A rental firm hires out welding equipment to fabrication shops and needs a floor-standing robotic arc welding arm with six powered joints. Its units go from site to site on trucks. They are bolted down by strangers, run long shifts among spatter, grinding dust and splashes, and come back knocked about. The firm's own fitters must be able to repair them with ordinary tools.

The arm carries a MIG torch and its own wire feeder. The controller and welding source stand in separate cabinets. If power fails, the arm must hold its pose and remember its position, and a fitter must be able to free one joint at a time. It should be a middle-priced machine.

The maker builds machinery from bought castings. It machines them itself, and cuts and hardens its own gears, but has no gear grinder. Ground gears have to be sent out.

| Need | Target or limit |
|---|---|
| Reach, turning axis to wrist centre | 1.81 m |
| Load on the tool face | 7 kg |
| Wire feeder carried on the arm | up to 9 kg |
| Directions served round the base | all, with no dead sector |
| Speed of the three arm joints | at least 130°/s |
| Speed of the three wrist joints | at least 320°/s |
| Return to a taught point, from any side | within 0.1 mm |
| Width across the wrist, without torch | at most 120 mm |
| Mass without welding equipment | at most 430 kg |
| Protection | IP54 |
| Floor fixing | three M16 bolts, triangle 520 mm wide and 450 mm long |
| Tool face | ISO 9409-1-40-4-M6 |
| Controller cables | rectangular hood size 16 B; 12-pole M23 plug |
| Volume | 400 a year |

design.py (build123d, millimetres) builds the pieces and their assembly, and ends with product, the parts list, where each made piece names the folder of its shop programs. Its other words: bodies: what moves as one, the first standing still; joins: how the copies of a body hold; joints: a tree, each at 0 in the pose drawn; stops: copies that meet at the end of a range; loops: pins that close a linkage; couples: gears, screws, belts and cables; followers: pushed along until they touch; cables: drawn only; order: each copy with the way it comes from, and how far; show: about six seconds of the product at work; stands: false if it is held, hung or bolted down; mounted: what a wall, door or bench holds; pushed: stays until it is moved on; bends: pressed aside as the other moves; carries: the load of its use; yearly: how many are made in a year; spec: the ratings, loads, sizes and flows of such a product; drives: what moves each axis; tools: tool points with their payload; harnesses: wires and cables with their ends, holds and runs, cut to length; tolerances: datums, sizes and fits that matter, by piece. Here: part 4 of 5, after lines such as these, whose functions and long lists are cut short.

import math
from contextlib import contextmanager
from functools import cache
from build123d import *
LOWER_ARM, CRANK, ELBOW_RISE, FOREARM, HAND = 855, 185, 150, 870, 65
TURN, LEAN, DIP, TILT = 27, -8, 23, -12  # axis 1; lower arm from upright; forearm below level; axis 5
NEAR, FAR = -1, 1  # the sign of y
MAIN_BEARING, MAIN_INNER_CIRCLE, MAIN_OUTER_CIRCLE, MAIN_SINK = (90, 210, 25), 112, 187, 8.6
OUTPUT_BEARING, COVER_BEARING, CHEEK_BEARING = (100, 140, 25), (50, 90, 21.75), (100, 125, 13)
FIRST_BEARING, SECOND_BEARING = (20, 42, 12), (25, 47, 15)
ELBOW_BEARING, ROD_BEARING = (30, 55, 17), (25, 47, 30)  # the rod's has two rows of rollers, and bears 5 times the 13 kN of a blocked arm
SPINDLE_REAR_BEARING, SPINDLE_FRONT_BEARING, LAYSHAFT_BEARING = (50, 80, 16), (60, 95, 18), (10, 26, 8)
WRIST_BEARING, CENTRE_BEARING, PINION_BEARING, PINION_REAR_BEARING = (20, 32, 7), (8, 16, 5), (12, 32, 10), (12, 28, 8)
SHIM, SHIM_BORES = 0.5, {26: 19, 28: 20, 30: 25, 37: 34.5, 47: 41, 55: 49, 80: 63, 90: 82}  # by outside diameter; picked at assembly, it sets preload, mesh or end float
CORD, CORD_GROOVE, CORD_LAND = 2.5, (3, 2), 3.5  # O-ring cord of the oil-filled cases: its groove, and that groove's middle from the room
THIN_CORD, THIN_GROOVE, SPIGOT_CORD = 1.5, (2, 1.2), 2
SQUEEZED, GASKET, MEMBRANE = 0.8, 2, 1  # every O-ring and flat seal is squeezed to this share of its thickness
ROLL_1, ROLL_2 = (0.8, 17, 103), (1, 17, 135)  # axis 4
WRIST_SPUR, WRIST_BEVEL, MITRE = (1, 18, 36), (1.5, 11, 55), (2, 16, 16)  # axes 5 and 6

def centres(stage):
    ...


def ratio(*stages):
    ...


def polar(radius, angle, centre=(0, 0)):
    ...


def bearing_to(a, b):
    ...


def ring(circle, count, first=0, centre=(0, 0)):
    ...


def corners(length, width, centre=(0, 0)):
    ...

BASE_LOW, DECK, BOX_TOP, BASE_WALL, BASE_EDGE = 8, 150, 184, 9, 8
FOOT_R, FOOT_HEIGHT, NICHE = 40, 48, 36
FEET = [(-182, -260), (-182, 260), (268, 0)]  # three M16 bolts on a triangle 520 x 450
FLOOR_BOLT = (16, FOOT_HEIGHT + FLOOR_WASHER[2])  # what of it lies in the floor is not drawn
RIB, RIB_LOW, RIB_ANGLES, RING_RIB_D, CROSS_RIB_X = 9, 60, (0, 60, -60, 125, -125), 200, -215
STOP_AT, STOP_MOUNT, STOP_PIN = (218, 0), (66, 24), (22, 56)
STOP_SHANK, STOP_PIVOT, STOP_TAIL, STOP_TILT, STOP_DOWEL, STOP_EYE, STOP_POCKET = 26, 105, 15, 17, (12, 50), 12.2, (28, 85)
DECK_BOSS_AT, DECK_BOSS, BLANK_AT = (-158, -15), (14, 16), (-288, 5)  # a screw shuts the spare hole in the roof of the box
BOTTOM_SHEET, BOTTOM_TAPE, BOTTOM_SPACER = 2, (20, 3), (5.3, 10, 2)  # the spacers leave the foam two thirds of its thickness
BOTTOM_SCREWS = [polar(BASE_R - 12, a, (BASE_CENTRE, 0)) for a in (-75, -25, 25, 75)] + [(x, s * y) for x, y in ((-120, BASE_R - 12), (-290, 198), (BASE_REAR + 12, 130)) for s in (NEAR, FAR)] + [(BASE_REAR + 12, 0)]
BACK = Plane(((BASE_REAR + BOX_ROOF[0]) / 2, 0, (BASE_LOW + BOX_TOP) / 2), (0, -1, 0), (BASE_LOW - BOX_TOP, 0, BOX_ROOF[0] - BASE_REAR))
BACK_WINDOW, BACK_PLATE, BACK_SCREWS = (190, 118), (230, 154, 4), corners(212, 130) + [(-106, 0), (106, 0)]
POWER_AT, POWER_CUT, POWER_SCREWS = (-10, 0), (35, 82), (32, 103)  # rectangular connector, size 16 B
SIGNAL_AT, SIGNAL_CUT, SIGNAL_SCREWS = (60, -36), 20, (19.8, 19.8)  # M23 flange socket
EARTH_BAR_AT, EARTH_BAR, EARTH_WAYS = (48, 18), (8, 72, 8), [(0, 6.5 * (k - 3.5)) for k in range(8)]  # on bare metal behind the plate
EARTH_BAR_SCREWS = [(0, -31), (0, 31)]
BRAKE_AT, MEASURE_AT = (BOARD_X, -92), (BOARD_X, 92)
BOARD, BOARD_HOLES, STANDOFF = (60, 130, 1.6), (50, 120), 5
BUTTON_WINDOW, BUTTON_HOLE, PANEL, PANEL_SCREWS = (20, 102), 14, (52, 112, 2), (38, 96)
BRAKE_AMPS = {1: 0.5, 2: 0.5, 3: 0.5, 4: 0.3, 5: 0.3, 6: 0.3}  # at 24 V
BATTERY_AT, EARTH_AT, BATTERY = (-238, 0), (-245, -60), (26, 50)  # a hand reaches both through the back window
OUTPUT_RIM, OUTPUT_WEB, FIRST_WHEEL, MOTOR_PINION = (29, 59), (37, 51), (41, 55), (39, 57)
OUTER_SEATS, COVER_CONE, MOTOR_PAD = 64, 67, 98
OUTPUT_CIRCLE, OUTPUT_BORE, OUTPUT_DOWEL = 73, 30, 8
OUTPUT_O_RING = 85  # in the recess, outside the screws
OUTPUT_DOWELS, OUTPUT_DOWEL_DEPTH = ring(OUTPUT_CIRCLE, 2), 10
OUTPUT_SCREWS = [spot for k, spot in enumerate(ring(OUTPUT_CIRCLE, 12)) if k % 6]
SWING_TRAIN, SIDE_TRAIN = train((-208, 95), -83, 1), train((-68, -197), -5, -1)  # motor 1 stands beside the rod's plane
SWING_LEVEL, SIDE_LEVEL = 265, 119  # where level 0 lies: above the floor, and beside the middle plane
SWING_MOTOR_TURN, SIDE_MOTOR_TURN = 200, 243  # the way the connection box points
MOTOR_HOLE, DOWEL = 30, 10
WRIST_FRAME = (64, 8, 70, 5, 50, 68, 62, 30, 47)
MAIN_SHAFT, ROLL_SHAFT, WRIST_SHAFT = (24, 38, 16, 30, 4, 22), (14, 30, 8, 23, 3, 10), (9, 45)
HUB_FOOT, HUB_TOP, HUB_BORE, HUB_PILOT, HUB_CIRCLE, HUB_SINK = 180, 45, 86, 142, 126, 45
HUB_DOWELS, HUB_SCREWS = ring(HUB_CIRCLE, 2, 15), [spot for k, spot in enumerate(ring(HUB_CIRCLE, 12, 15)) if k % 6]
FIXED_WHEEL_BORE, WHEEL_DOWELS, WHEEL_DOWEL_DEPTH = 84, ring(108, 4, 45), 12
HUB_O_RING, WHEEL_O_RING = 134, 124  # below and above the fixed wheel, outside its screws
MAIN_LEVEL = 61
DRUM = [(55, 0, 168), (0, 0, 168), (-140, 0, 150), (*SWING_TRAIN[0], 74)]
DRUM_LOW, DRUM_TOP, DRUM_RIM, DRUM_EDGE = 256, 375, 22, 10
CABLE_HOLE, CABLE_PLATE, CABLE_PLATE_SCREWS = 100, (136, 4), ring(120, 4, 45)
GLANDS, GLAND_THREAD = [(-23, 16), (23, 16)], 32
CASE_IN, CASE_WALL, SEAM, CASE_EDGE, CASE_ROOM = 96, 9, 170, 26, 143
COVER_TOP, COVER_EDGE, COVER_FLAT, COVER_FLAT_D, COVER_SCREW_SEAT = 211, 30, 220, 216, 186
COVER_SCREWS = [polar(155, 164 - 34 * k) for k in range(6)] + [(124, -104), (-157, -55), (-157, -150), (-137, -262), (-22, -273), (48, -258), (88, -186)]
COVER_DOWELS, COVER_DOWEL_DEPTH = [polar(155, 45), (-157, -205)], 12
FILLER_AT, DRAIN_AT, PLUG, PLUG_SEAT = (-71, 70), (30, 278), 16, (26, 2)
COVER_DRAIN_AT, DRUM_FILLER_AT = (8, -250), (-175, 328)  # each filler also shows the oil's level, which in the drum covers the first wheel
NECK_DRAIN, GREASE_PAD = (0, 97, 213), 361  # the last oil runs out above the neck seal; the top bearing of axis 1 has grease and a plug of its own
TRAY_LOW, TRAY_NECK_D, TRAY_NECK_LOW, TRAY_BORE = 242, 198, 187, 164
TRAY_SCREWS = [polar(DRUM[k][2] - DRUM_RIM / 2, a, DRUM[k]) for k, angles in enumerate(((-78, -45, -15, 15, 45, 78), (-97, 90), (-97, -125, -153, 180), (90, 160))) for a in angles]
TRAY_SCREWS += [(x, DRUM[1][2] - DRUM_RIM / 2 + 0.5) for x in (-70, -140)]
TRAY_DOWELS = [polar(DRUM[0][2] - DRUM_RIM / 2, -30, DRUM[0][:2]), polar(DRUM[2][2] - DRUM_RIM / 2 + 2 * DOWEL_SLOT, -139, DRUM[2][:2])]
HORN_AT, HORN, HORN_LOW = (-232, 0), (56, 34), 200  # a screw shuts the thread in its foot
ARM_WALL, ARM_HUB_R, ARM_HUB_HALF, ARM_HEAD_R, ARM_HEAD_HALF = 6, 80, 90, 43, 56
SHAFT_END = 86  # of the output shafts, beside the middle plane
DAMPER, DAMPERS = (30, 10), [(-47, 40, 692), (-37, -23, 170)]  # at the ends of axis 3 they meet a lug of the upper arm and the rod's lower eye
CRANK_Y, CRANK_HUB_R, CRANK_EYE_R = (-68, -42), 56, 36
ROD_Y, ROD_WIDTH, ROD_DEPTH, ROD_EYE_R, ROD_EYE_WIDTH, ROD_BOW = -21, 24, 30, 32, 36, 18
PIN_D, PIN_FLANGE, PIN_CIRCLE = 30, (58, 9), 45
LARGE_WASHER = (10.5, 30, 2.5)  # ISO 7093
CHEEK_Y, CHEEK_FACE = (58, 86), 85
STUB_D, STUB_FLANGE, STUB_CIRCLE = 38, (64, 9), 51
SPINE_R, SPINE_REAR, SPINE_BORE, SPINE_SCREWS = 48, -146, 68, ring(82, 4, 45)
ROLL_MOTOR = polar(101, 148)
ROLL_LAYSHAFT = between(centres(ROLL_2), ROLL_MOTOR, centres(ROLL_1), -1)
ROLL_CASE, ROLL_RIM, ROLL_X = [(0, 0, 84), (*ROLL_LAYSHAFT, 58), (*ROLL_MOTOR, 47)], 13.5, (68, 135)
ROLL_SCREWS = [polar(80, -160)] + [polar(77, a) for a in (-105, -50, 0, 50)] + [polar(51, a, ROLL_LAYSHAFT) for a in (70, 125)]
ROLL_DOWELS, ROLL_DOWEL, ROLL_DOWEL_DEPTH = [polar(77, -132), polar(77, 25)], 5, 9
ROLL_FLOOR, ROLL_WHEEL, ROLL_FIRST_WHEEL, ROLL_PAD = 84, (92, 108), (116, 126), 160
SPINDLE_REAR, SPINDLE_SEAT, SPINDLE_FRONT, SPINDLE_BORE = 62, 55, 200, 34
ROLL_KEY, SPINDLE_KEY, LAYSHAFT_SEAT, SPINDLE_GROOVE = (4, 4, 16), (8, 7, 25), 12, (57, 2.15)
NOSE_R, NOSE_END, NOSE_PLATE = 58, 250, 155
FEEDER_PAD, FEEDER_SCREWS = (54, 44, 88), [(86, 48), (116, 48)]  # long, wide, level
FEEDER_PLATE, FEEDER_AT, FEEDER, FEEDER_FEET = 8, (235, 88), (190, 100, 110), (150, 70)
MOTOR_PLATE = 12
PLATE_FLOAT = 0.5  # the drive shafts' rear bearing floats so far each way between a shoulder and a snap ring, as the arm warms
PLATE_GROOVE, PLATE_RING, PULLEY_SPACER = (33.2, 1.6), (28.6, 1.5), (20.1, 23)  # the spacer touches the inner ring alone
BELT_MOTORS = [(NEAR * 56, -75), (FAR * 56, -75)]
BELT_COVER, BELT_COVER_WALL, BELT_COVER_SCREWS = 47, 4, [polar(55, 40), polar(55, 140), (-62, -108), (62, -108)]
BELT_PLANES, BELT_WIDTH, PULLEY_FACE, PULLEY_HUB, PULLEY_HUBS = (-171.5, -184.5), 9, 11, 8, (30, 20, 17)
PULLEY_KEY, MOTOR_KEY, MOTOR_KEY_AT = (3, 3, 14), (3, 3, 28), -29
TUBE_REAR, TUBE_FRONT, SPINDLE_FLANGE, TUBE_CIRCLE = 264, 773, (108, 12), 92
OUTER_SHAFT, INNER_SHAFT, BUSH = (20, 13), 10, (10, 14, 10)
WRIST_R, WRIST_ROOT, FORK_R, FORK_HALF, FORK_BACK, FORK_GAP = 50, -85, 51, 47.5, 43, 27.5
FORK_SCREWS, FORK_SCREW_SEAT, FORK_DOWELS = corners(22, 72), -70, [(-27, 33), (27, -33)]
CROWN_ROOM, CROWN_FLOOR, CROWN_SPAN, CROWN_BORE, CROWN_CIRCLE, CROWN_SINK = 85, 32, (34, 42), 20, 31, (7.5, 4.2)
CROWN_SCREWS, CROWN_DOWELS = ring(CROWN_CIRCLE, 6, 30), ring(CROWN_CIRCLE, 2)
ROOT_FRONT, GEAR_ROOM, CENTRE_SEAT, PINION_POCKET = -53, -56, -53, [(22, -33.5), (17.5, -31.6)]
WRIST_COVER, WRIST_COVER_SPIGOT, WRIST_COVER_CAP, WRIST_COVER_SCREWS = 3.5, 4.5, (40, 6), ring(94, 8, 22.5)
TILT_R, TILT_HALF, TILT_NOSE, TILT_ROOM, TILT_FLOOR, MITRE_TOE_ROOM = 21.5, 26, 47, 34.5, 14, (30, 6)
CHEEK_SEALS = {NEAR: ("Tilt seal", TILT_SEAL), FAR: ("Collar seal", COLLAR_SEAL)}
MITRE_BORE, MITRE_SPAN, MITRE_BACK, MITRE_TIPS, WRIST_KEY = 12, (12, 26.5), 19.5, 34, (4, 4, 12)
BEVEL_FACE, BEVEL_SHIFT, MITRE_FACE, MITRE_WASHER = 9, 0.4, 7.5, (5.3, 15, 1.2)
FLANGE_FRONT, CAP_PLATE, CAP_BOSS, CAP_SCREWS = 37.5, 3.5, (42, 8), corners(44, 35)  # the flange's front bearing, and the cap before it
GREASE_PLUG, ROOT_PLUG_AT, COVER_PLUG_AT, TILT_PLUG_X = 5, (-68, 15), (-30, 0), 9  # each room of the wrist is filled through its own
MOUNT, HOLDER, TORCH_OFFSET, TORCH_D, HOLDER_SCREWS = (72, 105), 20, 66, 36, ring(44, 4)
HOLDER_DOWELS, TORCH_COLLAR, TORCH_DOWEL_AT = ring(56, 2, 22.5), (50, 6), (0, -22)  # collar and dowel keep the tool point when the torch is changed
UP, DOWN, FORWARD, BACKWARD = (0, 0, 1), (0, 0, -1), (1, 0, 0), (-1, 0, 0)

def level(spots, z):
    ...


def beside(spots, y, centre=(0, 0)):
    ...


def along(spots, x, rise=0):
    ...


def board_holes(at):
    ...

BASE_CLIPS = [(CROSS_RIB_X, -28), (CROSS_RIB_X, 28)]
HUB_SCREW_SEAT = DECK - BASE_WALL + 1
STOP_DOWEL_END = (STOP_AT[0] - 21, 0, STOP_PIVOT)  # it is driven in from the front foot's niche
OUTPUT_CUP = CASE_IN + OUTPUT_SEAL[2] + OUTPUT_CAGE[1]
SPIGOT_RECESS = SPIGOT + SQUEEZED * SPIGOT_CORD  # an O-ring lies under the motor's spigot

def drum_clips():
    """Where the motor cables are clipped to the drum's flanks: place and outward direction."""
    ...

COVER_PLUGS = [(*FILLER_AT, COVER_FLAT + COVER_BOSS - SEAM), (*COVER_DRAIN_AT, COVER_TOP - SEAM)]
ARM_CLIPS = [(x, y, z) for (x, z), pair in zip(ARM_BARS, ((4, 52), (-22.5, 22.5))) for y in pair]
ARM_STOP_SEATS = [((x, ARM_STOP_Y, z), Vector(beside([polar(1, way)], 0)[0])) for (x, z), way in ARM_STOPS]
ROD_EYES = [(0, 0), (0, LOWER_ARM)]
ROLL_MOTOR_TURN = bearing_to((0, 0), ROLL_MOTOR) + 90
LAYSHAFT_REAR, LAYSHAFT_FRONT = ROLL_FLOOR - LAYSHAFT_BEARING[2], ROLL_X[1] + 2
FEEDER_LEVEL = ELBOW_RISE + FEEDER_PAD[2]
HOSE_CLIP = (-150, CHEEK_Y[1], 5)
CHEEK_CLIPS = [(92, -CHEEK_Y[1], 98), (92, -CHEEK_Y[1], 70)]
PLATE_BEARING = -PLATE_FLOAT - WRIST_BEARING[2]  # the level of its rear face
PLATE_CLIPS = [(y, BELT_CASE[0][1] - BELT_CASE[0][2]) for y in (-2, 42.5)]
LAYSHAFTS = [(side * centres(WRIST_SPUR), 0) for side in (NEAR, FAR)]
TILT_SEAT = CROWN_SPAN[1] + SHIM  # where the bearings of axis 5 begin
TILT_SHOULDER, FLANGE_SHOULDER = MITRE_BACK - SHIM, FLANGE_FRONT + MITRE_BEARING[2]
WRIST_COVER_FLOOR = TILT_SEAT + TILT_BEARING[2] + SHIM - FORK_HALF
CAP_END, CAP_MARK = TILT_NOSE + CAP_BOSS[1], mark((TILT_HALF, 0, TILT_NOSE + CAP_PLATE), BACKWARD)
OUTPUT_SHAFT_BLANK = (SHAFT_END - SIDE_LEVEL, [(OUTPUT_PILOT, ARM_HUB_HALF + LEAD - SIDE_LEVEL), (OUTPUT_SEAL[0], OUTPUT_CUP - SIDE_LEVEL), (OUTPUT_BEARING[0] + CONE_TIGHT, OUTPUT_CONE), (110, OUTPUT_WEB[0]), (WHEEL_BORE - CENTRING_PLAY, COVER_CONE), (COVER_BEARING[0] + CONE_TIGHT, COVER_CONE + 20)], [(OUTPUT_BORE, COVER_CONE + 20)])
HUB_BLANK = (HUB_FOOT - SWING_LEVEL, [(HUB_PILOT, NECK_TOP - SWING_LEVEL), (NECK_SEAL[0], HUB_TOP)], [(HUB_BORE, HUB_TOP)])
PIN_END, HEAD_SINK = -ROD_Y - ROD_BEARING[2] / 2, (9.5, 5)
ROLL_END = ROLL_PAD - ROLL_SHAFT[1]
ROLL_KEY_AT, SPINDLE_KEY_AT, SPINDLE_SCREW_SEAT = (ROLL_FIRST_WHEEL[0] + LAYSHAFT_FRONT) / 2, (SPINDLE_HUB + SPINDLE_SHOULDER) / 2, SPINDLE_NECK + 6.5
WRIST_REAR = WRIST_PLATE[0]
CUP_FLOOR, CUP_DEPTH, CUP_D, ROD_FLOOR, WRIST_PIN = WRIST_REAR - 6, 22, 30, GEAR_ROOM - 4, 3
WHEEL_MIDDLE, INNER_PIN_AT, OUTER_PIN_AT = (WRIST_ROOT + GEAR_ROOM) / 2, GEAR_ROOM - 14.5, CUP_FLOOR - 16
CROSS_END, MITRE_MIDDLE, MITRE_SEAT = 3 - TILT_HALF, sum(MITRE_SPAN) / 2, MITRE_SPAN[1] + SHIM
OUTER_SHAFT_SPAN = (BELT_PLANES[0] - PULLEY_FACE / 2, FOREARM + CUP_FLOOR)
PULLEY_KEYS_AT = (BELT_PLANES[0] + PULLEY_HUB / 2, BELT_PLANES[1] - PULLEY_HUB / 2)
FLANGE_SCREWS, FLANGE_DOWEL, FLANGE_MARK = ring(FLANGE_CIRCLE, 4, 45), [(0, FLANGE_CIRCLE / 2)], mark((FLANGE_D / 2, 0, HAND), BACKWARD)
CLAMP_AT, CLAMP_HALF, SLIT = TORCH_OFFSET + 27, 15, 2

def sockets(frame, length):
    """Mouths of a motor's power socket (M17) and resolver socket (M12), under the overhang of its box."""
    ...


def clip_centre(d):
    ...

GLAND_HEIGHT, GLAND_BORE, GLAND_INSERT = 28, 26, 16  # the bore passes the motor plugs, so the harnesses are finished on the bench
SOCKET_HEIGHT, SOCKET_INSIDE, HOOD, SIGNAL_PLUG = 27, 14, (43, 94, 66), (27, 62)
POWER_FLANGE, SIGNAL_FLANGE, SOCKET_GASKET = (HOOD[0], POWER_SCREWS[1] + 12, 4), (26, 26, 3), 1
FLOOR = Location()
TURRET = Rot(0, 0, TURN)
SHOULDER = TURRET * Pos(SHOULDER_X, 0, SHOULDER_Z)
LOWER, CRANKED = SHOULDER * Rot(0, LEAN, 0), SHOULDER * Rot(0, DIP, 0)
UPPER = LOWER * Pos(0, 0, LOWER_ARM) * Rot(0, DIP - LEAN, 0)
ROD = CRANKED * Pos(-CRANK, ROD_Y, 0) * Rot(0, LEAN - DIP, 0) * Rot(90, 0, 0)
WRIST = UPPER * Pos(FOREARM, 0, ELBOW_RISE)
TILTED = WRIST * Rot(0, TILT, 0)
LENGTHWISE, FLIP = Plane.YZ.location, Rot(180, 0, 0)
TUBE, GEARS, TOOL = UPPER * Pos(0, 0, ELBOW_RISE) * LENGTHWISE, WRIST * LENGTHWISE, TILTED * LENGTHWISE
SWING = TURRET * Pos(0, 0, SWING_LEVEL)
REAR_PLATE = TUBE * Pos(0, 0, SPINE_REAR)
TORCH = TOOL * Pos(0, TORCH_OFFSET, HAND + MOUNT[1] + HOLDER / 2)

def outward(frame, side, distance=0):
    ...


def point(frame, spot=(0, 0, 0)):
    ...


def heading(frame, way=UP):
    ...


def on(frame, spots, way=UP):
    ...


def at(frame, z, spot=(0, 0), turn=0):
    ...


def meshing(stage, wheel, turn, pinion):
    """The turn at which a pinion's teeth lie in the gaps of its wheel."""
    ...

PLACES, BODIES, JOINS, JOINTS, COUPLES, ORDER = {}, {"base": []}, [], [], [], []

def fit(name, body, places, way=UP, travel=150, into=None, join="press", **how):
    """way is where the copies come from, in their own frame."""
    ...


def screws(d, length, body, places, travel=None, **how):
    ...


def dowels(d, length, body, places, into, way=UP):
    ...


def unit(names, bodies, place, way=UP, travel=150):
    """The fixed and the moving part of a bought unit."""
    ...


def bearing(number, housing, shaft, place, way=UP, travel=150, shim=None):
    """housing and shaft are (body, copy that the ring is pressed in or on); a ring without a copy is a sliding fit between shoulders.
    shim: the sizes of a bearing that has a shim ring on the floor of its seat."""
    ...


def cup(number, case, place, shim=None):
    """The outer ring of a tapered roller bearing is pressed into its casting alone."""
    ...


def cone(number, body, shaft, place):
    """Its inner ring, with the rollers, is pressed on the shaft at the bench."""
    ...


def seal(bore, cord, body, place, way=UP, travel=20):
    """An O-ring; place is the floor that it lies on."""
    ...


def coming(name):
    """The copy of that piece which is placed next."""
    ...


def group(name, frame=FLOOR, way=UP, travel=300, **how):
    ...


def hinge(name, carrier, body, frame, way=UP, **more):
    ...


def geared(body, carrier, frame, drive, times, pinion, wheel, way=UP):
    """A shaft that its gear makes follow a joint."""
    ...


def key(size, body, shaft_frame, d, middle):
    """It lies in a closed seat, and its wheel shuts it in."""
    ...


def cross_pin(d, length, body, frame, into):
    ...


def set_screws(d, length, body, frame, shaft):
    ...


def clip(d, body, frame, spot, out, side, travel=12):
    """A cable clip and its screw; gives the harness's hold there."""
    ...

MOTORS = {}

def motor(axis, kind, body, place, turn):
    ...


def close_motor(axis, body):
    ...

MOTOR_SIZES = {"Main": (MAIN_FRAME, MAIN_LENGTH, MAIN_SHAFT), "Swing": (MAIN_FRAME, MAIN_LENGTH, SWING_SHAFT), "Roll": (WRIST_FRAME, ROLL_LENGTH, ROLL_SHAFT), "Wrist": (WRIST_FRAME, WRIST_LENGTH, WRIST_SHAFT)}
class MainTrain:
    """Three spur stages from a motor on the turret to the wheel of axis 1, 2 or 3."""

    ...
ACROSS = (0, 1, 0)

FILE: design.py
HOUSING, ARM, UPPER_HOUSING, FORK = "Gear housing-1", "Lower arm-1", "Upper arm housing-1", "Wrist fork-1"
TRUNK_CLIP, ARM_CLIP, FLANK_CLIPS, LEAD_CLIPS, HOSE_D = 17, 12, (12, 11, 6, 8), (7, 6), 32
POWER_HOLDS, SIGNAL_HOLDS = {}, {}

# ---- Base
BRAKE_BOARD, MEASURE_BOARD = Pos(*BRAKE_AT, BOX_TOP - BASE_WALL - STANDOFF - BOARD[2]), Pos(*MEASURE_AT, BOX_TOP - BASE_WALL - STANDOFF) * FLIP
BACK_FACE = BACK.offset(SQUEEZED * GASKET + BACK_PLATE[2]).location
PANEL_LEVEL, CABLE_PLATE_LEVEL = BOX_TOP + SQUEEZED * MEMBRANE, DRUM_TOP + SQUEEZED * GASKET
POWER_SOCKET, SIGNAL_SOCKET = (at(BACK_FACE, SQUEEZED * SOCKET_GASKET, spot) for spot in (POWER_AT, SIGNAL_AT))
CELL = Plane((*BATTERY_AT, DECK - 18), BACKWARD, DOWN).location
BAR = at(BACK_FACE, -BACK_PLATE[2], EARTH_BAR_AT) * FLIP
fit("Base", "base", FLOOR)
fit("Standoff", "base", on(FLOOR, level(board_holes(BRAKE_AT) + board_holes(MEASURE_AT), BOX_TOP - BASE_WALL), DOWN), UP, 20)
fit("Brake board", "base", BRAKE_BOARD, DOWN, 60)
fit("Measurement board", "base", MEASURE_BOARD, UP, 60)
screws(3, 5, "base", on(FLOOR, level(board_holes(BRAKE_AT) + board_holes(MEASURE_AT), BRAKE_BOARD.position.Z), DOWN), 30)
fit("Button membrane", "base", Pos(*BRAKE_AT, BOX_TOP - (1 - SQUEEZED) * MEMBRANE / 2))
fit("Brake panel", "base", Pos(*BRAKE_AT, PANEL_LEVEL))
screws(4, 10, "base", on(FLOOR, level(corners(*PANEL_SCREWS, BRAKE_AT), PANEL_LEVEL + PANEL[2])))
fit("Blanking screw", "base", Pos(*BLANK_AT, BOX_TOP))
with group("battery", CELL, UP, 200):
    fit("Battery", "base", CELL * Pos(*clip_centre(BATTERY[0])) * Rot(90, 0, 0))
    fit(f"Clip {BATTERY[0]}", "base", CELL, ACROSS, 50, "Battery-1", "clamp")
screws(5, 10, "base", [at(CELL, 2)])
EARTH = Pos(*EARTH_AT, DECK - 18) * FLIP
EARTH_SCREW = screws(5, 10, "base", [EARTH])
fit("Connector gasket", "base", BACK.offset((SQUEEZED - 1) * GASKET / 2).location)
with group("connector plate", BACK_FACE):
    fit("Connector plate", "base", at(BACK_FACE, -BACK_PLATE[2]))
    for name, place in (("Power socket gasket", POWER_SOCKET), ("Signal socket gasket", SIGNAL_SOCKET)):
        fit(name, "base", at(place, -(1 + SQUEEZED) * SOCKET_GASKET / 2))
    fit("Power socket", "base", POWER_SOCKET)
    screws(4, 10, "base", on(POWER_SOCKET, level(corners(*POWER_SCREWS), 4)))
    fit("Signal socket", "base", SIGNAL_SOCKET)
    screws(3, 8, "base", on(SIGNAL_SOCKET, level(corners(*SIGNAL_SCREWS), 3)))
    fit("Earth bar", "base", BAR, UP, 30)
    screws(4, 12, "base", on(BAR, level(EARTH_BAR_SCREWS, EARTH_BAR[2])))
screws(5, 12, "base", on(BACK_FACE, level(BACK_SCREWS, 0)))
for holds, spot in zip((POWER_HOLDS, SIGNAL_HOLDS), BASE_CLIPS):
    holds["base"] = clip(TRUNK_CLIP, "base", FLOOR, (*spot, RIB_LOW), DOWN, (0, math.copysign(1, -spot[1]), 0))
STOP = Pos(*STOP_AT, STOP_PIVOT)
fit("Stop pin", "stop pin", STOP)
dowels(*STOP_DOWEL, "base", on(FLOOR, [STOP_DOWEL_END], FORWARD), "Base-1")
fit("Stop mount", "base", Pos(*STOP_AT, DECK), UP, 100, "Base-1", "glue")
hinge("stop pin", "base", "stop pin", STOP, FORWARD, range=[-STOP_TILT, STOP_TILT], holds_by=["Stop mount-1", "Stop pin-1"])
dowels(DOWEL, 24, "base", on(FLOOR, level(HUB_DOWELS, HUB_FOOT - 12)), "Base-1")

# ---- Gear unit: axis 1 is built into it from below
with group("gear unit", travel=400):
    fit("Gear housing", "turret", TURRET)
    swing = MainTrain(1, SWING, SWING_TRAIN, -TURN, SWING_MOTOR_TURN)
    STILL = Pos(0, 0, SWING_LEVEL)
    unit(["Main bearing outer", "Main bearing inner"], ("turret", "base"), [at(SWING, MAIN_LEVEL), at(STILL, MAIN_LEVEL)], DOWN)
    screws(8, 30, "turret", on(SWING, level(ring(MAIN_OUTER_CIRCLE, 12), MAIN_LEVEL + MAIN_SINK), DOWN), 130)
    cup(32005, HOUSING, swing.in_housing)
    swing.put_shafts(DOWN)
    # The fixed wheel is slid in over the second wheel and into mesh, and lifted into the main bearing.
    with group("fixed wheel", path=[heading(TURRET, move) for move in ((0, 0, -5.5), (*polar(8, bearing_to(SWING_TRAIN[2], (0, 0))), 0), (50, 0, 0), (0, 0, -150))]):
        fit("Fixed wheel", "base", STILL)
        seal(WHEEL_O_RING, THIN_CORD, "base", at(STILL, MAIN_LEVEL - THIN_GROOVE[1]))
    with group("hub", FLOOR, DOWN, 150):
        fit("Hub", "base", STILL)
        seal(HUB_O_RING, CORD, "base", at(STILL, HUB_TOP - CORD_GROOVE[1]))
        dowels(DOWEL, 24, "base", on(STILL, level(WHEEL_DOWELS, HUB_TOP - 12)), "Hub-1")
    screws(8, 120, "base", on(STILL, level(ring(MAIN_INNER_CIRCLE, 12), HUB_BLANK[0] + HUB_SINK), DOWN))
    dowels(DOWEL, 24, "turret", on(TURRET, level(TRAY_DOWELS, DRUM_LOW + 13), DOWN), HOUSING)
    with group("bottom cover", FLOOR, DOWN):
        fit("Bottom cover", "turret", TURRET)
        fit("Drum cord", "turret", at(TURRET, DRUM_LOW - CORD_GROOVE[1] / 2), UP, 30)
        cup(32005, "Bottom cover-1", swing.in_cover, SECOND_BEARING)
        fit("Neck seal", "turret", at(TURRET, TRAY_NECK_LOW), DOWN, 40, "Bottom cover-1")
    screws(8, 30, "turret", on(TURRET, level(TRAY_SCREWS, TRAY_LOW + 1), DOWN))
    screws(6, 12, "turret", on(TURRET, level([HORN_AT], HORN_LOW), DOWN))
    for spot, side in ((DRAIN_AT, NEAR), (DRUM_FILLER_AT, FAR)):
        fit("Oil plug", "turret", on(TURRET, beside([spot], side * (DRUM[0][2] - PLUG_SEAT[1])), (0, side, 0)))
    fit("Oil plug", "turret", on(TURRET, [NECK_DRAIN], ACROSS))
    fit("Oil plug", "turret", at(TURRET, GREASE_PAD, SWING_TRAIN[2]))
screws(10, 55, "base", on(FLOOR, level(HUB_SCREWS, HUB_SCREW_SEAT), DOWN), 200)
fit("Cable guide", "base", STILL, UP, 700, "Fixed wheel-1")
swing.put_motor()
swing.couple("axis 1", -1, "Fixed wheel-1")
fit("Cable gasket", "turret", at(TURRET, DRUM_TOP + (SQUEEZED - 1) * GASKET / 2), UP, 500)
with group("cable plate", FLOOR, UP, 500):
    fit("Cable plate", "turret", at(TURRET, CABLE_PLATE_LEVEL))
    for spot in GLANDS:
        place = at(TURRET, CABLE_PLATE_LEVEL + CABLE_PLATE[1], spot, 30)
        fit("Cable gland", "turret", place, UP, 30)
        fit("Gland nut", "turret", at(place, -CABLE_PLATE[1]) * FLIP, UP, 20)
screws(6, 12, "turret", on(TURRET, level(CABLE_PLATE_SCREWS, CABLE_PLATE_LEVEL + CABLE_PLATE[1])), 500)

# ---- Lower arm and crank
CRANK_PIN, ARM_PIN = (outward(frame * Pos(-CRANK, 0, 0), NEAR) for frame in (CRANKED, UPPER))
with group("lower arm", LOWER, UP, 600):
    fit("Lower arm", "lower arm", LOWER)
    fit("Crank", "crank", CRANKED, path=[heading(CRANKED, (0, 24, 0)), heading(CRANKED, (-200, 0, -100))])
    bearing(61820, ("lower arm", ARM), ("crank", "Crank-1"), outward(LOWER, NEAR, ARM_HUB_HALF - CHEEK_BEARING[2]))
    for body, side in (("lower arm", FAR), ("crank", NEAR)):
        seal(OUTPUT_O_RING, THIN_CORD, body, outward(LOWER, side, SHAFT_END - THIN_GROOVE[1]))
    fit("Crank pin", "crank", CRANK_PIN)
    screws(5, 16, "crank", on(CRANK_PIN, level(ring(PIN_CIRCLE, 2, 90), -CRANK_Y[0] + PIN_FLANGE[1] - HEAD_SINK[1])))
    for k, side in enumerate((NEAR, FAR)):
        elbow = outward(LOWER * Pos(0, 0, LOWER_ARM), side, ARM_HEAD_HALF - ELBOW_BEARING[2])
        bearing(32006, ("lower arm", ARM), ("upper arm", f"Elbow shaft-{k + 1}"), elbow, shim=ELBOW_BEARING)
        fit("Nilos ring 30", "upper arm", elbow)
    fit("Damper", "lower arm", on(LOWER, [(x + 1, y, z) for x, y, z in DAMPERS], BACKWARD), UP, 30)
    ARM_DAMPERS = [fit("Damper", "lower arm", on(LOWER, [spot], out), UP, 30) for spot, out in ARM_STOP_SEATS]
    for k, spot in enumerate(ARM_CLIPS):
        (POWER_HOLDS, SIGNAL_HOLDS)[k % 2]["arm " + ("foot", "head")[k // 2]] = clip(ARM_CLIP, "lower arm", LOWER, spot, BACKWARD, (0, (1, -1)[k % 2], 0), (12, 100)[k // 2])

# ---- Gearboxes of axes 2 and 3, from the middle outward
for number, side, body, joint, turn in ((2, FAR, "lower arm", "axis 2", LEAN), (3, NEAR, "crank", "crank", -DIP)):
    box, cover, cover_name = outward(SHOULDER, side, SIDE_LEVEL), outward(SHOULDER, side, SEAM), {NEAR: "Near cover", FAR: "Far cover"}[side]
    seen = lambda spots: [(x, -side * z) for x, z in spots]
    gears, output, shaft = MainTrain(number, box, seen(SIDE_TRAIN), turn, -side * SIDE_MOTOR_TURN), at(box, 0, turn=turn), coming("Output shaft")
    fit("Output seal", "turret", at(box, CASE_IN - SIDE_LEVEL), UP, 100, HOUSING)
    cup(32920, HOUSING, at(box, OUTPUT_CUP - SIDE_LEVEL))
    cup(32005, HOUSING, gears.in_housing)
    gears.put_shafts(UP)
    with group(f"output {number}", box):
        fit("Output shaft", body, output)
        cone(32920, body, shaft, at(box, OUTPUT_CUP - SIDE_LEVEL))
        dowels(OUTPUT_DOWEL, 20, body, on(output, level(OUTPUT_DOWELS, OUTPUT_SHAFT_BLANK[0] + 10), DOWN), shaft)
        dowels(OUTPUT_DOWEL, 20, body, on(output, level(OUTPUT_DOWELS, OUTPUT_WEB[0] - 10)), shaft)
        wheel = fit("Output wheel", body, output)
    screws(10, 100, body, on(output, level(OUTPUT_SCREWS, OUTPUT_WEB[1])))
    dowels(DOWEL, 24, "turret", on(cover, level(seen(COVER_DOWELS), -13)), HOUSING)
    with group(cover_name, box):
        case = fit(cover_name, "turret", cover)
        bearing(30210, ("turret", case), (body, shaft), at(box, COVER_CONE + COVER_BEARING[2]) * FLIP, shim=COVER_BEARING)
        fit("Cover cord", "turret", at(cover, CORD_GROOVE[1] / 2) * (FLOOR if side == NEAR else FLIP), (0, 0, side), 30)
        cup(32005, case, gears.in_cover, SECOND_BEARING)
    screws(8, 30, "turret", on(cover, level(seen(COVER_SCREWS), COVER_SCREW_SEAT - SEAM)))
    fit("Oil plug", "turret", on(cover, [(x, -side * z, top - PLUG_SEAT[1]) for x, z, top in COVER_PLUGS]))
    gears.put_motor()
    gears.couple(joint, side, wheel)

# ---- Upper arm, forearm and wrist
LAYSHAFT_TURN = meshing(ROLL_2, (0, 0), 0, ROLL_LAYSHAFT)
LAYSHAFT, ROLL_ROTOR = at(TUBE, 0, ROLL_LAYSHAFT, LAYSHAFT_TURN), at(TUBE, 0, ROLL_MOTOR, meshing(ROLL_1, ROLL_LAYSHAFT, LAYSHAFT_TURN, ROLL_MOTOR))
PINION_TURNS = [side * ratio(WRIST_BEVEL) * TILT + 180 * (side == NEAR) for side in (NEAR, FAR)]
SHAFT_FRAMES = [at(GEARS, 0, turn=meshing(WRIST_SPUR, spot, turn, (0, 0))) for spot, turn in zip(LAYSHAFTS, PINION_TURNS)]
OUTER_FRAME, INNER_FRAME = (at(frame, -FOREARM) for frame in SHAFT_FRAMES)
WRIST_LAYSHAFTS = [at(GEARS, 0, spot, turn) for spot, turn in zip(LAYSHAFTS, PINION_TURNS)]
HUB_SIDE, CROSS_SIDE = outward(TILTED, NEAR), outward(TILTED, FAR)


def mitre(body, frame, shaft, middle):
    """A mitre gear is pressed on its keyed seat, with a bearing on its hub."""
    key(WRIST_KEY, body, frame, MITRE_BORE, middle)
    with group(f"{body} mitre", frame, DOWN, 60):
        gear = fit("Mitre gear", body, frame, into=shaft)
        bearing(71805, ("tilt", None), (body, gear), at(frame, MITRE_BACK), UP, 20)


def build_flange():
    """Its two angular contact bearings stand back to back, and the shim ring behind the mitre gear sets their preload."""
    flange = fit("Tool flange", "flange", TOOL)
    with group("nose cap", TOOL, DOWN, 60):
        cap = fit("Nose cap", "tilt", TOOL)
        fit("Flange seal", "tilt", at(TOOL, CAP_END) * FLIP, DOWN, 20, cap)
    fit("Shim 37", "tilt", at(TOOL, FLANGE_SHOULDER), DOWN, 60)
    bearing(71805, ("tilt", None), ("flange", flange), at(TOOL, FLANGE_FRONT), DOWN, 60)
    fit("Bearing sleeve", "tilt", TOOL, DOWN, 60)
    fit("Shim ring", "flange", at(TOOL, MITRE_SPAN[1]), DOWN, 20)
    mitre("flange", TOOL, flange, MITRE_MIDDLE + SHIM)
    fit("Large washer M5", "flange", at(TOOL, MITRE_SPAN[0]) * FLIP, UP, 20)
    fit("Screw M5x10 button head", "flange", at(TOOL, MITRE_SPAN[0] - MITRE_WASHER[2]) * FLIP, UP, 20)


def close_cheek(side, body, shaft, screw):
    """Seal, bevel wheel, bearing and cover; the bearing takes the wheel's thrust, and with its fellow holds the tilt body both ways."""
    frame, cover = outward(TILTED, side), outward(WRIST, side, FORK_HALF)
    name, size = CHEEK_SEALS[side]
    fit(name, "forearm", outward(WRIST, side, CROWN_FLOOR - size[2]), UP, 40, FORK)
    fit("Bevel wheel", body, at(frame, centres(WRIST_SPUR)), UP, 40)
    screws(4, screw, body, on(frame, level(CROWN_SCREWS, CROWN_SPAN[1] - CROWN_SINK[1])), 40)
    bearing(71903, ("forearm", None), (body, shaft), at(frame, TILT_SEAT), UP, 20)
    fit("Shim 30", "forearm", at(cover, WRIST_COVER_FLOOR - SHIM), UP, 20)
    seal(CROWN_ROOM, THIN_CORD, "forearm", at(cover, -(THIN_GROOVE[0] + SQUEEZED * THIN_CORD) / 2))
    fit("Wrist cover", "forearm", cover, UP, 20)
    screws(3, 10, "forearm", on(cover, level(WRIST_COVER_SCREWS, WRIST_COVER)))
    fit("Grease plug", "forearm", at(cover, WRIST_COVER, COVER_PLUG_AT), UP, 20)


def build_wrist():
    fit("Wrist fork", "forearm", WRIST)
    with group("inner shaft", GEARS, DOWN, 60):
        pinion = fit("Inner pinion", "inner shaft", SHAFT_FRAMES[1])
        bearing(688, ("forearm", FORK), ("inner shaft", pinion), at(GEARS, CENTRE_SEAT), UP, 20)
        fit("Inner drive shaft", "inner shaft", INNER_FRAME, DOWN, 40)
        cross_pin(WRIST_PIN, 14, "inner shaft", at(SHAFT_FRAMES[1], INNER_PIN_AT), pinion)
    for number, frame in zip((5, 6), WRIST_LAYSHAFTS):
        body = f"layshaft {number}"
        with group(body, GEARS, DOWN, 80):
            pinion = fit("Bevel pinion", body, frame * FLIP)
            bearing(6201, ("forearm", FORK), (body, pinion), at(frame, GEAR_ROOM), DOWN, 60)
            key(WRIST_KEY, body, frame, PINION_BEARING[0], WHEEL_MIDDLE)
            fit("Wrist wheel", body, frame if number == 5 else at(frame, 2 * WHEEL_MIDDLE) * FLIP, DOWN if number == 5 else UP, 60, pinion)
            bearing(6001, ("forearm", "Wrist plate-1"), (body, pinion), at(frame, WRIST_ROOT - PINION_REAR_BEARING[2]), DOWN, 20)
    dowels(4, 12, "forearm", on(WRIST, along(FORK_DOWELS, WRIST_ROOT + 7), BACKWARD), FORK)
    with group("wrist plate", GEARS, DOWN, 1100):  # it is warmed, and slides over the layshafts' rear bearings
        plate = fit("Wrist plate", "forearm", GEARS)
        fit(f"Shim {PINION_REAR_BEARING[1]}", "forearm", [at(frame, WRIST_ROOT - PINION_REAR_BEARING[2] - SHIM) for frame in WRIST_LAYSHAFTS], UP, 20)
        bearing(6804, ("forearm", plate), ("outer shaft", "Outer pinion-1"), at(GEARS, WRIST_REAR), DOWN, 20)
        pinion = fit("Outer pinion", "outer shaft", SHAFT_FRAMES[0], DOWN, 60)
        with group("outer shaft", GEARS, DOWN, 60):
            shaft = fit("Outer drive shaft", "outer shaft", OUTER_FRAME)
            fit("Bush", "outer shaft", at(OUTER_FRAME, OUTER_SHAFT_SPAN[0]), DOWN, 20, shaft)
            fit("Bush", "outer shaft", at(OUTER_FRAME, OUTER_SHAFT_SPAN[1] - BUSH[2]), UP, 20, shaft)
        for way in (FORWARD, BACKWARD):
            fit("Spring pin 3x8", "outer shaft", on(SHAFT_FRAMES[0], [(way[0] * (CUP_D / 2 - 8), 0, OUTER_PIN_AT)], way), UP, 20, pinion)
    with group("tilt body", GEARS, UP, 100):
        fit("Tilt body", "tilt", TILTED)
        fit("Shim 37", "tilt", at(CROSS_SIDE, TILT_SHOULDER), UP, 20)
        fit("Shim 37", "tilt", at(TOOL, TILT_SHOULDER), UP, 40)
        fit("Grease plug", "tilt", TILTED * Pos(TILT_PLUG_X, 0, TILT_R), UP, 20)
    fit("Tilt collar", "tilt", CROSS_SIDE, UP, 60, "Tilt body-1", "glue")
    with group("cross shaft", CROSS_SIDE, UP, 100):
        shaft = fit("Cross shaft", "cross shaft", CROSS_SIDE)
        mitre("cross shaft", CROSS_SIDE, shaft, MITRE_MIDDLE)
        bearing(6900, ("tilt", None), ("cross shaft", shaft), at(CROSS_SIDE, CROSS_END), DOWN, 20)
        dowels(4, 10, "cross shaft", on(CROSS_SIDE, level(CROWN_DOWELS, CROWN_SPAN[0] - 5)), shaft)
    with group("flange", TOOL, UP, 80):
        build_flange()
    screws(3, 10, "tilt", on(TOOL, level(CAP_SCREWS, TILT_NOSE + CAP_PLATE)))
    hub = fit("Tilt hub", "tilt", HUB_SIDE, UP, 60)
    dowels(4, 20, "tilt", on(HUB_SIDE, level(CROWN_DOWELS, TILT_HALF - 7)), hub)
    close_cheek(FAR, "cross shaft", shaft="Cross shaft-1", screw=10)
    close_cheek(NEAR, "tilt", shaft=hub, screw=20)
    fit("Grease plug", "forearm", on(WRIST, beside([ROOT_PLUG_AT], FORK_HALF), ACROSS), UP, 20)


def build_forearm():
    spindle = fit("Spindle", "forearm", TUBE)
    fit("Forearm tube", "forearm", TUBE)
    screws(6, 16, "forearm", on(TUBE, level(ring(TUBE_CIRCLE, 8, 22.5), SPINDLE_SCREW_SEAT), DOWN))
    with group("gear cover", TUBE, DOWN, 250):
        cover = fit("Gear cover", "upper arm", TUBE)
        fit("Spindle seal", "upper arm", at(TUBE, NOSE_END) * FLIP, DOWN, 30, cover)
        fit(f"Shim {LAYSHAFT_BEARING[1]}", "upper arm", at(LAYSHAFT, LAYSHAFT_FRONT + LAYSHAFT_BEARING[2]), DOWN, 30)
    bearing(6012, ("upper arm", cover), ("forearm", None), at(TUBE, SPINDLE_FRONT), DOWN, 200)
    fit("Circlip 60", "forearm", at(TUBE, SPINDLE_FRONT - 2), DOWN, 160, spindle, "snap")
    key(SPINDLE_KEY, "forearm", TUBE, SPINDLE_SEAT, SPINDLE_KEY_AT)
    # The layshaft's bearings are pressed on at the bench. The roll wheel would not pass the rear one, so both go on together, in mesh.
    with group("roll gears", TUBE, DOWN, 120):
        fit("Roll wheel", "forearm", TUBE, into=spindle)
        with group("layshaft 4", TUBE, (*polar(1, bearing_to((0, 0), ROLL_LAYSHAFT)), 0), 60):
            shaft = fit("Roll layshaft", "layshaft 4", LAYSHAFT)
            key(ROLL_KEY, "layshaft 4", LAYSHAFT, LAYSHAFT_SEAT, ROLL_KEY_AT)
            fit("Roll first wheel", "layshaft 4", LAYSHAFT, UP, 60, shaft)
            for low, end in ((LAYSHAFT_REAR, DOWN), (LAYSHAFT_FRONT, UP)):
                bearing(6000, ("upper arm", None), ("layshaft 4", shaft), at(LAYSHAFT, low), end, 30)
    bearing(6010, ("upper arm", None), ("forearm", spindle), at(TUBE, SPINDLE_REAR), DOWN, 40)

with group("upper arm", LOWER, UP, 400):
    fit("Upper arm housing", "upper arm", UPPER)
    fit("Arm pin", "upper arm", ARM_PIN)
    screws(5, 16, "upper arm", on(ARM_PIN, level(ring(PIN_CIRCLE, 2, 90), CHEEK_FACE + PIN_FLANGE[1] - HEAD_SINK[1])))
    fit(f"Shim {SPINDLE_REAR_BEARING[1]}", "upper arm", at(TUBE, SPINDLE_REAR - SHIM))
    dowels(ROLL_DOWEL, 16, "upper arm", on(TUBE, level(ROLL_DOWELS, ROLL_X[1] - 8)), UPPER_HOUSING)
    with group("forearm", TUBE, UP, 150):
        build_forearm()
    screws(6, 25, "upper arm", on(TUBE, level(ROLL_SCREWS, ROLL_X[1] + 13)), 60)
    seal(WRIST_FRAME[4] - 2 * SPIGOT_CORD, SPIGOT_CORD, "upper arm", at(TUBE, ROLL_PAD - SPIGOT_RECESS, ROLL_MOTOR))
    with group("motor 4", TUBE, UP, 100):
        rotor = motor(4, "Roll", "upper arm", at(TUBE, ROLL_PAD, ROLL_MOTOR, ROLL_MOTOR_TURN), at(ROLL_ROTOR, ROLL_PAD))[1]
        fit("Roll pinion", "rotor 4", ROLL_ROTOR, DOWN, 40, rotor)
        cross_pin(ROLL_SHAFT[4], ROLL_SHAFT[0], "rotor 4", at(ROLL_ROTOR, ROLL_END + ROLL_SHAFT[5]), rotor)
    close_motor(4, "upper arm")
    with group("wrist", TUBE, UP, 1100):
        build_wrist()
    for spot in FORK_SCREWS:
        screws(6, 40, "forearm", [at(GEARS, FORK_SCREW_SEAT, spot)], path=[heading(GEARS, (0, 0, 70)), heading(GEARS, (0, 2 * spot[1], 0))])
    with group("motor plate", TUBE, DOWN, 250):
        fit("Motor plate", "upper arm", REAR_PLATE)
        for number, spot, turn in zip((5, 6), BELT_MOTORS, (180, 0)):
            motor(number, "Wrist", "upper arm", at(REAR_PLATE, 0, spot, turn), at(REAR_PLATE, 0, spot))
            close_motor(number, "upper arm")
    screws(6, 16, "upper arm", on(REAR_PLATE, level(SPINE_SCREWS, 7 - MOTOR_PLATE), DOWN))
    bearing(6804, ("upper arm", None), ("outer shaft", "Outer drive shaft-1"), at(REAR_PLATE, PLATE_BEARING), DOWN, 60)
    fit("Snap ring 32", "upper arm", at(REAR_PLATE, PLATE_BEARING - PLATE_FLOAT - PLATE_RING[1]), DOWN, 60, "Motor plate-1", "snap")
    fit("Pulley spacer", "outer shaft", at(REAR_PLATE, -MOTOR_PLATE), DOWN, 60)
    shafts = (("Outer pulley", "outer shaft", OUTER_FRAME, OUTER_SHAFT[0], FLOOR), ("Inner pulley", "inner shaft", INNER_FRAME, INNER_SHAFT, FLIP))
    for number, spot, plane, key_at, (name, body, frame, d, hub_way) in zip((5, 6), BELT_MOTORS, BELT_PLANES, PULLEY_KEYS_AT, shafts):
        large, small = at(frame, plane) * hub_way, at(TUBE, plane, spot)
        key(PULLEY_KEY, body, frame, d, key_at)
        key(MOTOR_KEY, f"rotor {number}", at(REAR_PLATE, 0, spot), WRIST_SHAFT[0], MOTOR_KEY_AT)
        with group(name, TUBE, DOWN, 80):
            wheel = fit(name, body, large)
            set_screws(4, 5, body, at(large, (PULLEY_FACE + PULLEY_HUB) / 2), d)
        with group(f"motor pulley {number}", TUBE, DOWN, 80):
            pinion = fit("Motor pulley", f"rotor {number}", small)
            set_screws(4, 4, f"rotor {number}", at(small, (PULLEY_FACE + PULLEY_HUB) / 2), WRIST_SHAFT[0])
        band = fit("Belt", "upper arm", at(TUBE, plane, turn=bearing_to((0, 0), spot)), in_place="wound")
        hinge(f"rotor {number}", "upper arm", f"rotor {number}", small)
        COUPLES.append({"follows": f"rotor {number}", "drive": body, "between": [pinion, wheel], "belt": band})
    fit("Belt cover", "upper arm", at(REAR_PLATE, -MOTOR_PLATE), DOWN, 80)
    screws(4, 40, "upper arm", on(REAR_PLATE, level(BELT_COVER_SCREWS, -MOTOR_PLATE - 32), DOWN))
    for holds, plate_spot, cheek_spot, d, side in zip((POWER_HOLDS, SIGNAL_HOLDS), PLATE_CLIPS, CHEEK_CLIPS, LEAD_CLIPS, (1, -1)):
        holds["plate"] = clip(ARM_CLIP, "upper arm", REAR_PLATE, (*plate_spot, -MOTOR_PLATE / 2), (0, -1, 0), (side, 0, 0), 80)
        holds["cheek"] = clip(d, "upper arm", UPPER, cheek_spot, (0, -1, 0), UP)
    HOSE_HOLD = clip(HOSE_D, "upper arm", UPPER, HOSE_CLIP, ACROSS, UP)
geared("layshaft 4", "upper arm", LAYSHAFT, "axis 4", -ratio(ROLL_2), "Roll layshaft-1", "Roll wheel-1")
geared("rotor 4", "upper arm", ROLL_ROTOR, "layshaft 4", -ratio(ROLL_1), "Roll pinion-1", "Roll first wheel-1")
geared("cross shaft", "tilt", CROSS_SIDE, "axis 6", -1, "Mitre gear-2", "Mitre gear-1")
geared("layshaft 5", "forearm", WRIST_LAYSHAFTS[0], "axis 5", NEAR * ratio(WRIST_BEVEL), "Bevel pinion-1", "Bevel wheel-2")
# Layshaft 6 really follows the sum of the cross shaft and axis 5, and the motors of both drive shafts also turn with axis 4
geared("layshaft 6", "forearm", WRIST_LAYSHAFTS[1], "cross shaft", FAR * ratio(WRIST_BEVEL), "Bevel pinion-2", "Bevel wheel-1")
geared("outer shaft", "forearm", GEARS, "layshaft 5", -ratio(WRIST_SPUR), "Outer pinion-1", "Wrist wheel-1")
geared("inner shaft", "forearm", GEARS, "layshaft 6", -ratio(WRIST_SPUR), "Inner pinion-1", "Wrist wheel-2")

# ---- Elbow and rod
for side in (NEAR, FAR):
    stub = outward(UPPER, side)
    fit("Elbow shaft", "upper arm", stub)
    screws(5, 30, "upper arm", on(stub, level(ring(STUB_CIRCLE, 4, 45), CHEEK_FACE + STUB_FLANGE[1] - HEAD_SINK[1])))
    fit("Grease plug", "upper arm", on(stub, level(ring(STUB_CIRCLE, 4), CHEEK_FACE + STUB_FLANGE[1])), UP, 20)  # keeps dust out of the threads
with group("rod", path=[heading(LOWER, (0, ROD_EYE_WIDTH - 1, 0)), heading(UPPER, (-300, 0, -100))]):
    fit("Rod", "rod", ROD)
    for eye, pin in zip(ROD_EYES, (("crank", "Crank pin-1"), ("upper arm", "Arm pin-1"))):
        bearing(5005, ("rod", "Rod-1"), pin, at(ROD, -ROD_BEARING[2] / 2, eye), DOWN, 50)
for body, pin in (("crank", CRANK_PIN), ("upper arm", ARM_PIN)):
    fit("Large washer M10", body, at(pin, PIN_END) * FLIP, UP, 20)
    screws(10, 20, body, [at(pin, PIN_END - LARGE_WASHER[2]) * FLIP], 30)

# ---- Last fittings
for k, (spot, out) in enumerate(drum_clips()):
    along_flank = Vector(out).cross(Vector(UP)) * (-1, 1, 1, -1)[k]
    (SIGNAL_HOLDS, POWER_HOLDS)[k % 2][("near", "far")[k // 2] + " flank"] = clip(FLANK_CLIPS[k], "turret", TURRET, spot, out, along_flank)
HARNESS_AFTER = f"Screw M5x10-{len(PLACES['Screw M5x10'])}"
SIGNAL_GLAND, POWER_GLAND = (at(place, GLAND_HEIGHT - GLAND_INSERT) for place in PLACES["Cable gland"])
INSERT = fit("Gland insert", "turret", SIGNAL_GLAND, UP, 25, "Cable gland-1")
POTTING = fit("Potting", "turret", POWER_GLAND, into="Cable gland-2", join="glue", in_place="poured")
for holds, seal_copy, place in ((SIGNAL_HOLDS, INSERT, SIGNAL_GLAND), (POWER_HOLDS, POTTING, POWER_GLAND)):
    holds["gland"] = {"by": seal_copy, "at": point(place, (0, 0, GLAND_INSERT)), "along": UP, "after": seal_copy}
UNDERSIDE = Pos(0, 0, BASE_LOW - BOTTOM_SPACER[2])
with group("bottom plate", FLOOR, DOWN, 30):
    plate = fit("Bottom plate", "base", at(UNDERSIDE, -BOTTOM_SHEET))
    fit("Foam seal", "base", UNDERSIDE, UP, 20, plate, "glue")
    fit("Spacer ring", "base", on(UNDERSIDE, level(BOTTOM_SCREWS, 0)), UP, 20)
fit("Screw M5x12 button head", "base", on(UNDERSIDE, level(BOTTOM_SCREWS, -BOTTOM_SHEET), DOWN), UP, 20)
fit("Washer M16", "base", on(FLOOR, level(FEET, FOOT_HEIGHT)), UP, 120)
fit("Floor bolt", "base", on(FLOOR, level(FEET, FLOOR_BOLT[1])), UP, 160)
fit("Power plug", "base", at(POWER_SOCKET, SOCKET_HEIGHT), UP, 60, "Power socket-1")
fit("Signal plug", "base", at(SIGNAL_SOCKET, 20), UP, 60, "Signal socket-1")

# ---- Welding equipment
FEEDER_BED = at(UPPER, FEEDER_LEVEL)
with group("feeder", UPPER, UP, 100):
    fit("Feeder plate", "upper arm", FEEDER_BED)
    fit("Wire feeder", "upper arm", at(FEEDER_BED, FEEDER_PLATE, FEEDER_AT))
    screws(6, 16, "upper arm", on(FEEDER_BED, level(corners(*FEEDER_FEET, FEEDER_AT), 0), DOWN))
screws(8, 20, "upper arm", on(FEEDER_BED, level(FEEDER_SCREWS, FEEDER_PLATE)))
dowels(6, 12, "flange", on(TOOL, level(FLANGE_DOWEL, HAND - 5.5)), "Tool flange-1")
fit("Collision mount", "flange", at(TOOL, HAND))
screws(6, 16, "flange", on(TOOL, level(FLANGE_SCREWS, HAND + 8)), 130)
HOLDER_FRAME = at(TOOL, HAND + MOUNT[1])
dowels(4, 10, "flange", on(HOLDER_FRAME, level(HOLDER_DOWELS, -5)), "Collision mount-1")
fit("Torch holder", "flange", HOLDER_FRAME)
dowels(4, 10, "flange", on(TORCH, level([TORCH_DOWEL_AT], HOLDER / 2 - 5)), "Torch holder-1")
screws(6, 20, "flange", on(HOLDER_FRAME, level(HOLDER_SCREWS, HOLDER - 8)))
fit("Torch", "flange", TORCH, UP, 150, "Torch holder-1", "clamp")
screws(6, 25, "flange", on(HOLDER_FRAME, [(12, CLAMP_AT, HOLDER / 2)], FORWARD))


def placed(name, shape):
    return [place * shape for place in PLACES[name]]


# ======== Wiring
# Supply, all from the controller: 400 V three-phase to each motor from a drive of its own, by the power socket (5 A for
# axes 1 to 3, 1.6 and 0.8 A for the wrist; 2.5 times that at most); 24 V 0.2 A and RS-485, by the signal socket to the measurement
# board, which reads each motor's resolver and passes on the thermistors in one series loop; 24 V 3 A, fused in the controller, on RELEASE to the brake board.
# The two contactors of the stop circuit stand in series in that line, and cut the drives too. The coils return to earthed 0 V,
# so a chafed wire blows the fuse and the brakes fall. SERVICE feeds the buttons alone, and is live only while a key switch is held.
# Protective earth comes by the insert's PE contact alone, which makes first, breaks last and bonds housing and hood. It goes on to the earth bar,
# which bonds the connector plate, and from there by a wire each to the base and to the six motors. No working contact carries it.
MOTOR_WIRES = {1: 1, 2: 1, 3: 1, 4: 0.5, 5: 0.5, 6: 0.5}  # mm2
MOTOR_AMPS = {1: 5, 2: 5, 3: 5, 4: 1.6, 5: 0.8, 6: 0.8}
CORES = ("red", "blue", "yellow", "green", "pink", "grey", "white", "brown")
POWER, SIGNAL = 0, 1


def motor_end(axis, kind):
    place, (frame, length, _) = MOTORS[axis]["place"], MOTOR_SIZES[MOTORS[axis]["kind"]]
    return {"on": MOTORS[axis]["parts"][0], "by": ("M17 6", "M12 12")[kind], "at": point(place, sockets(frame, length)[kind]), "out": heading(place, DOWN), "row": heading(place, FORWARD), "keyed": f"sleeve marked {axis}"}


def socket_end(copy, frame, spots, **terminals):
    """The crimp contacts and screw terminals behind a socket."""
    pins = {str(k): point(frame, (*spot, -SOCKET_INSIDE)) for k, spot in enumerate(spots, 1)}
    pins |= {name: point(frame, (x, y, -SOCKET_INSIDE - height)) for name, (x, y, height) in terminals.items()}
    return {"on": copy, "by": "ferrule", "at": point(frame, (0, 0, -SOCKET_INSIDE)), "out": heading(frame, DOWN), "row": heading(frame, ACROSS), "pins": pins}


def run(start, length, frame, points, end, cover="sleeve"):
    return {"via": [start, length, *[point(frame, spot) for spot in points], end], "cover": cover}


def spiral(kind):
    """Under the deck each trunk lies in a slack coil, which winds up and unwinds with axis 1."""
    return [(*polar(160 - 9.5 * k, 135 - 45 * k), (30, 56)[kind] + max(0, k - 8) * 14) for k in range(11)]


def trunk(kind, lengths):
    """From the base through axis 1 to the main motors, and up the lower arm to the wrist motors."""
    lift, aside, length = (0, -32)[kind], (-12, 12)[kind], iter(lengths)
    start = (*GLANDS[1 - kind], 440)
    runs = [
        run("base", next(length), FLOOR, [*spiral(kind), (0, aside, 135), (0, aside, 200)], "gland"),
        run("gland", next(length), TURRET, [start, (-105, 8, 505 + lift), (-205 - lift / 2, 5, 455 + lift / 2), (-232 - lift / 2, 2, 385), (-248 - lift / 2, -24, 353), ((-262, -284)[kind], (-78, -52)[kind], 352)], "near flank", "orange sleeve"),
        run("gland", next(length), TURRET, [start, (-75, 55, 450 + lift / 2), (-100 + lift / 2, 125, 420), (-102 + lift / 2, 172, 375)], "far flank", "orange sleeve"),
        run("near flank", next(length), TURRET, [[(-282, -62, 272), (-310, 5, 272), (-304, 42, 335)], [(-300, -35, 285), (-312, 45, 290), (-298, 88, 360)]][kind], "motor 1", "orange sleeve"),
    ]
    for axis, side, flank in ((2, FAR, "far flank"), (3, NEAR, "near flank")):
        x, _, z = (TURRET.inverse() * Pos(*motor_end(axis, kind)["at"])).position
        if side == NEAR:
            way = [(-238, 128 + 8 * kind, 275), (-180, 168 + 9 * kind, 288 - 8 * kind), (-110, 200 + 8 * kind, 320 - 8 * kind), (x - 35, 228, z - 6)]
        else:
            way = [(-95 - 20 * kind, 190, 280), (x - 55, 222, z - 45)]
        runs.append(run(flank, next(length), TURRET, [(x, side * y, z) for x, y, z in way], f"motor {axis}", "orange sleeve"))
    runs += [
        run("gland", next(length), TURRET, [(start[0] + 8, 18 + 16 * kind, 460), (85, 18 + 20 * kind, 550), (122, 18 + 20 * kind, 660)], "arm foot"),
        run("arm foot", next(length), LOWER, [(25, 5 + 20 * kind, 430)], "arm head"),
        run("arm head", next(length), UPPER, [(15, -6 + 18 * kind, -35), (-40, 7 + 15 * kind, 25)], "plate"),
        run("plate", next(length), UPPER, [(-235, 10 + 12 * kind, 25), (-282, 12 * kind - 10, 95), (-255, -30, 200 + lift / 2), (-135, -55, 245 + lift), (-30, -85, 190 + lift), (45, -94, 125 + lift)], "cheek"),
        run("cheek", next(length), UPPER, [(170, -102, 120 + lift / 2), (240, -112, 150)], "motor 4"),
    ]
    for axis, side in ((5, NEAR), (6, FAR)):
        z = (UPPER.inverse() * Pos(*motor_end(axis, kind)["at"])).position.Z
        runs.append(run("plate", next(length), UPPER, [(-225, 14 + 12 * kind, 30), (-262, 12 + side * 40, z - 20), (-240, side * 92, z), (-185, side * 104, z)], f"motor {axis}"))
    return runs


power_pins = [(6 * (k % 3 - 1), 7 * (k // 3 - 3)) for k in range(21)]
bar_pins = {str(k): point(BAR, (-EARTH_BAR[0] / 2, y, EARTH_BAR[2] / 2)) for k, (_, y) in enumerate(EARTH_WAYS, 1)}
power_wires = [[net, f"socket.{19 + k}", f"brake supply.{k + 1}", f"0.75 mm2 flex 600 V {colour}", 2.4] for k, (net, colour) in enumerate((("RELEASE", "red"), ("SERVICE", "orange"), ("GND", "blue")))]
power_wires += [["PE", "socket.PE", "bar.8", "2.5 mm2 green-yellow"], ["PE", "bar.7", "earth.1", "2.5 mm2 green-yellow"]]
for n, size in MOTOR_WIRES.items():
    power_wires += [[f"{phase}{n}", f"socket.{3 * n - 2 + k}", f"motor {n}.{k + 1}", f"{size} mm2 flex 600 V {colour}", MOTOR_AMPS[n]] for k, (phase, colour) in enumerate(zip("UVW", ("brown", "black", "grey")))]
    power_wires += [["PE", f"bar.{n}", f"motor {n}.6", f"{size} mm2 flex green-yellow"], [f"BRAKE{n}", f"brakes.{n}", f"motor {n}.4", "0.25 mm2 flex 600 V red", BRAKE_AMPS[n]], ["GND", f"brakes.{n + 6}", f"motor {n}.5", "0.25 mm2 flex 600 V white", BRAKE_AMPS[n]]]
resolver_nets = lambda n: ("EXC", "GND", f"SIN{n}", "MID", f"COS{n}", "MID", f"PTC{n - 1}", f"PTC{n}")
link_nets = ("+24V", "GND", "RS485A", "RS485B", "PTC0", "PTC6")
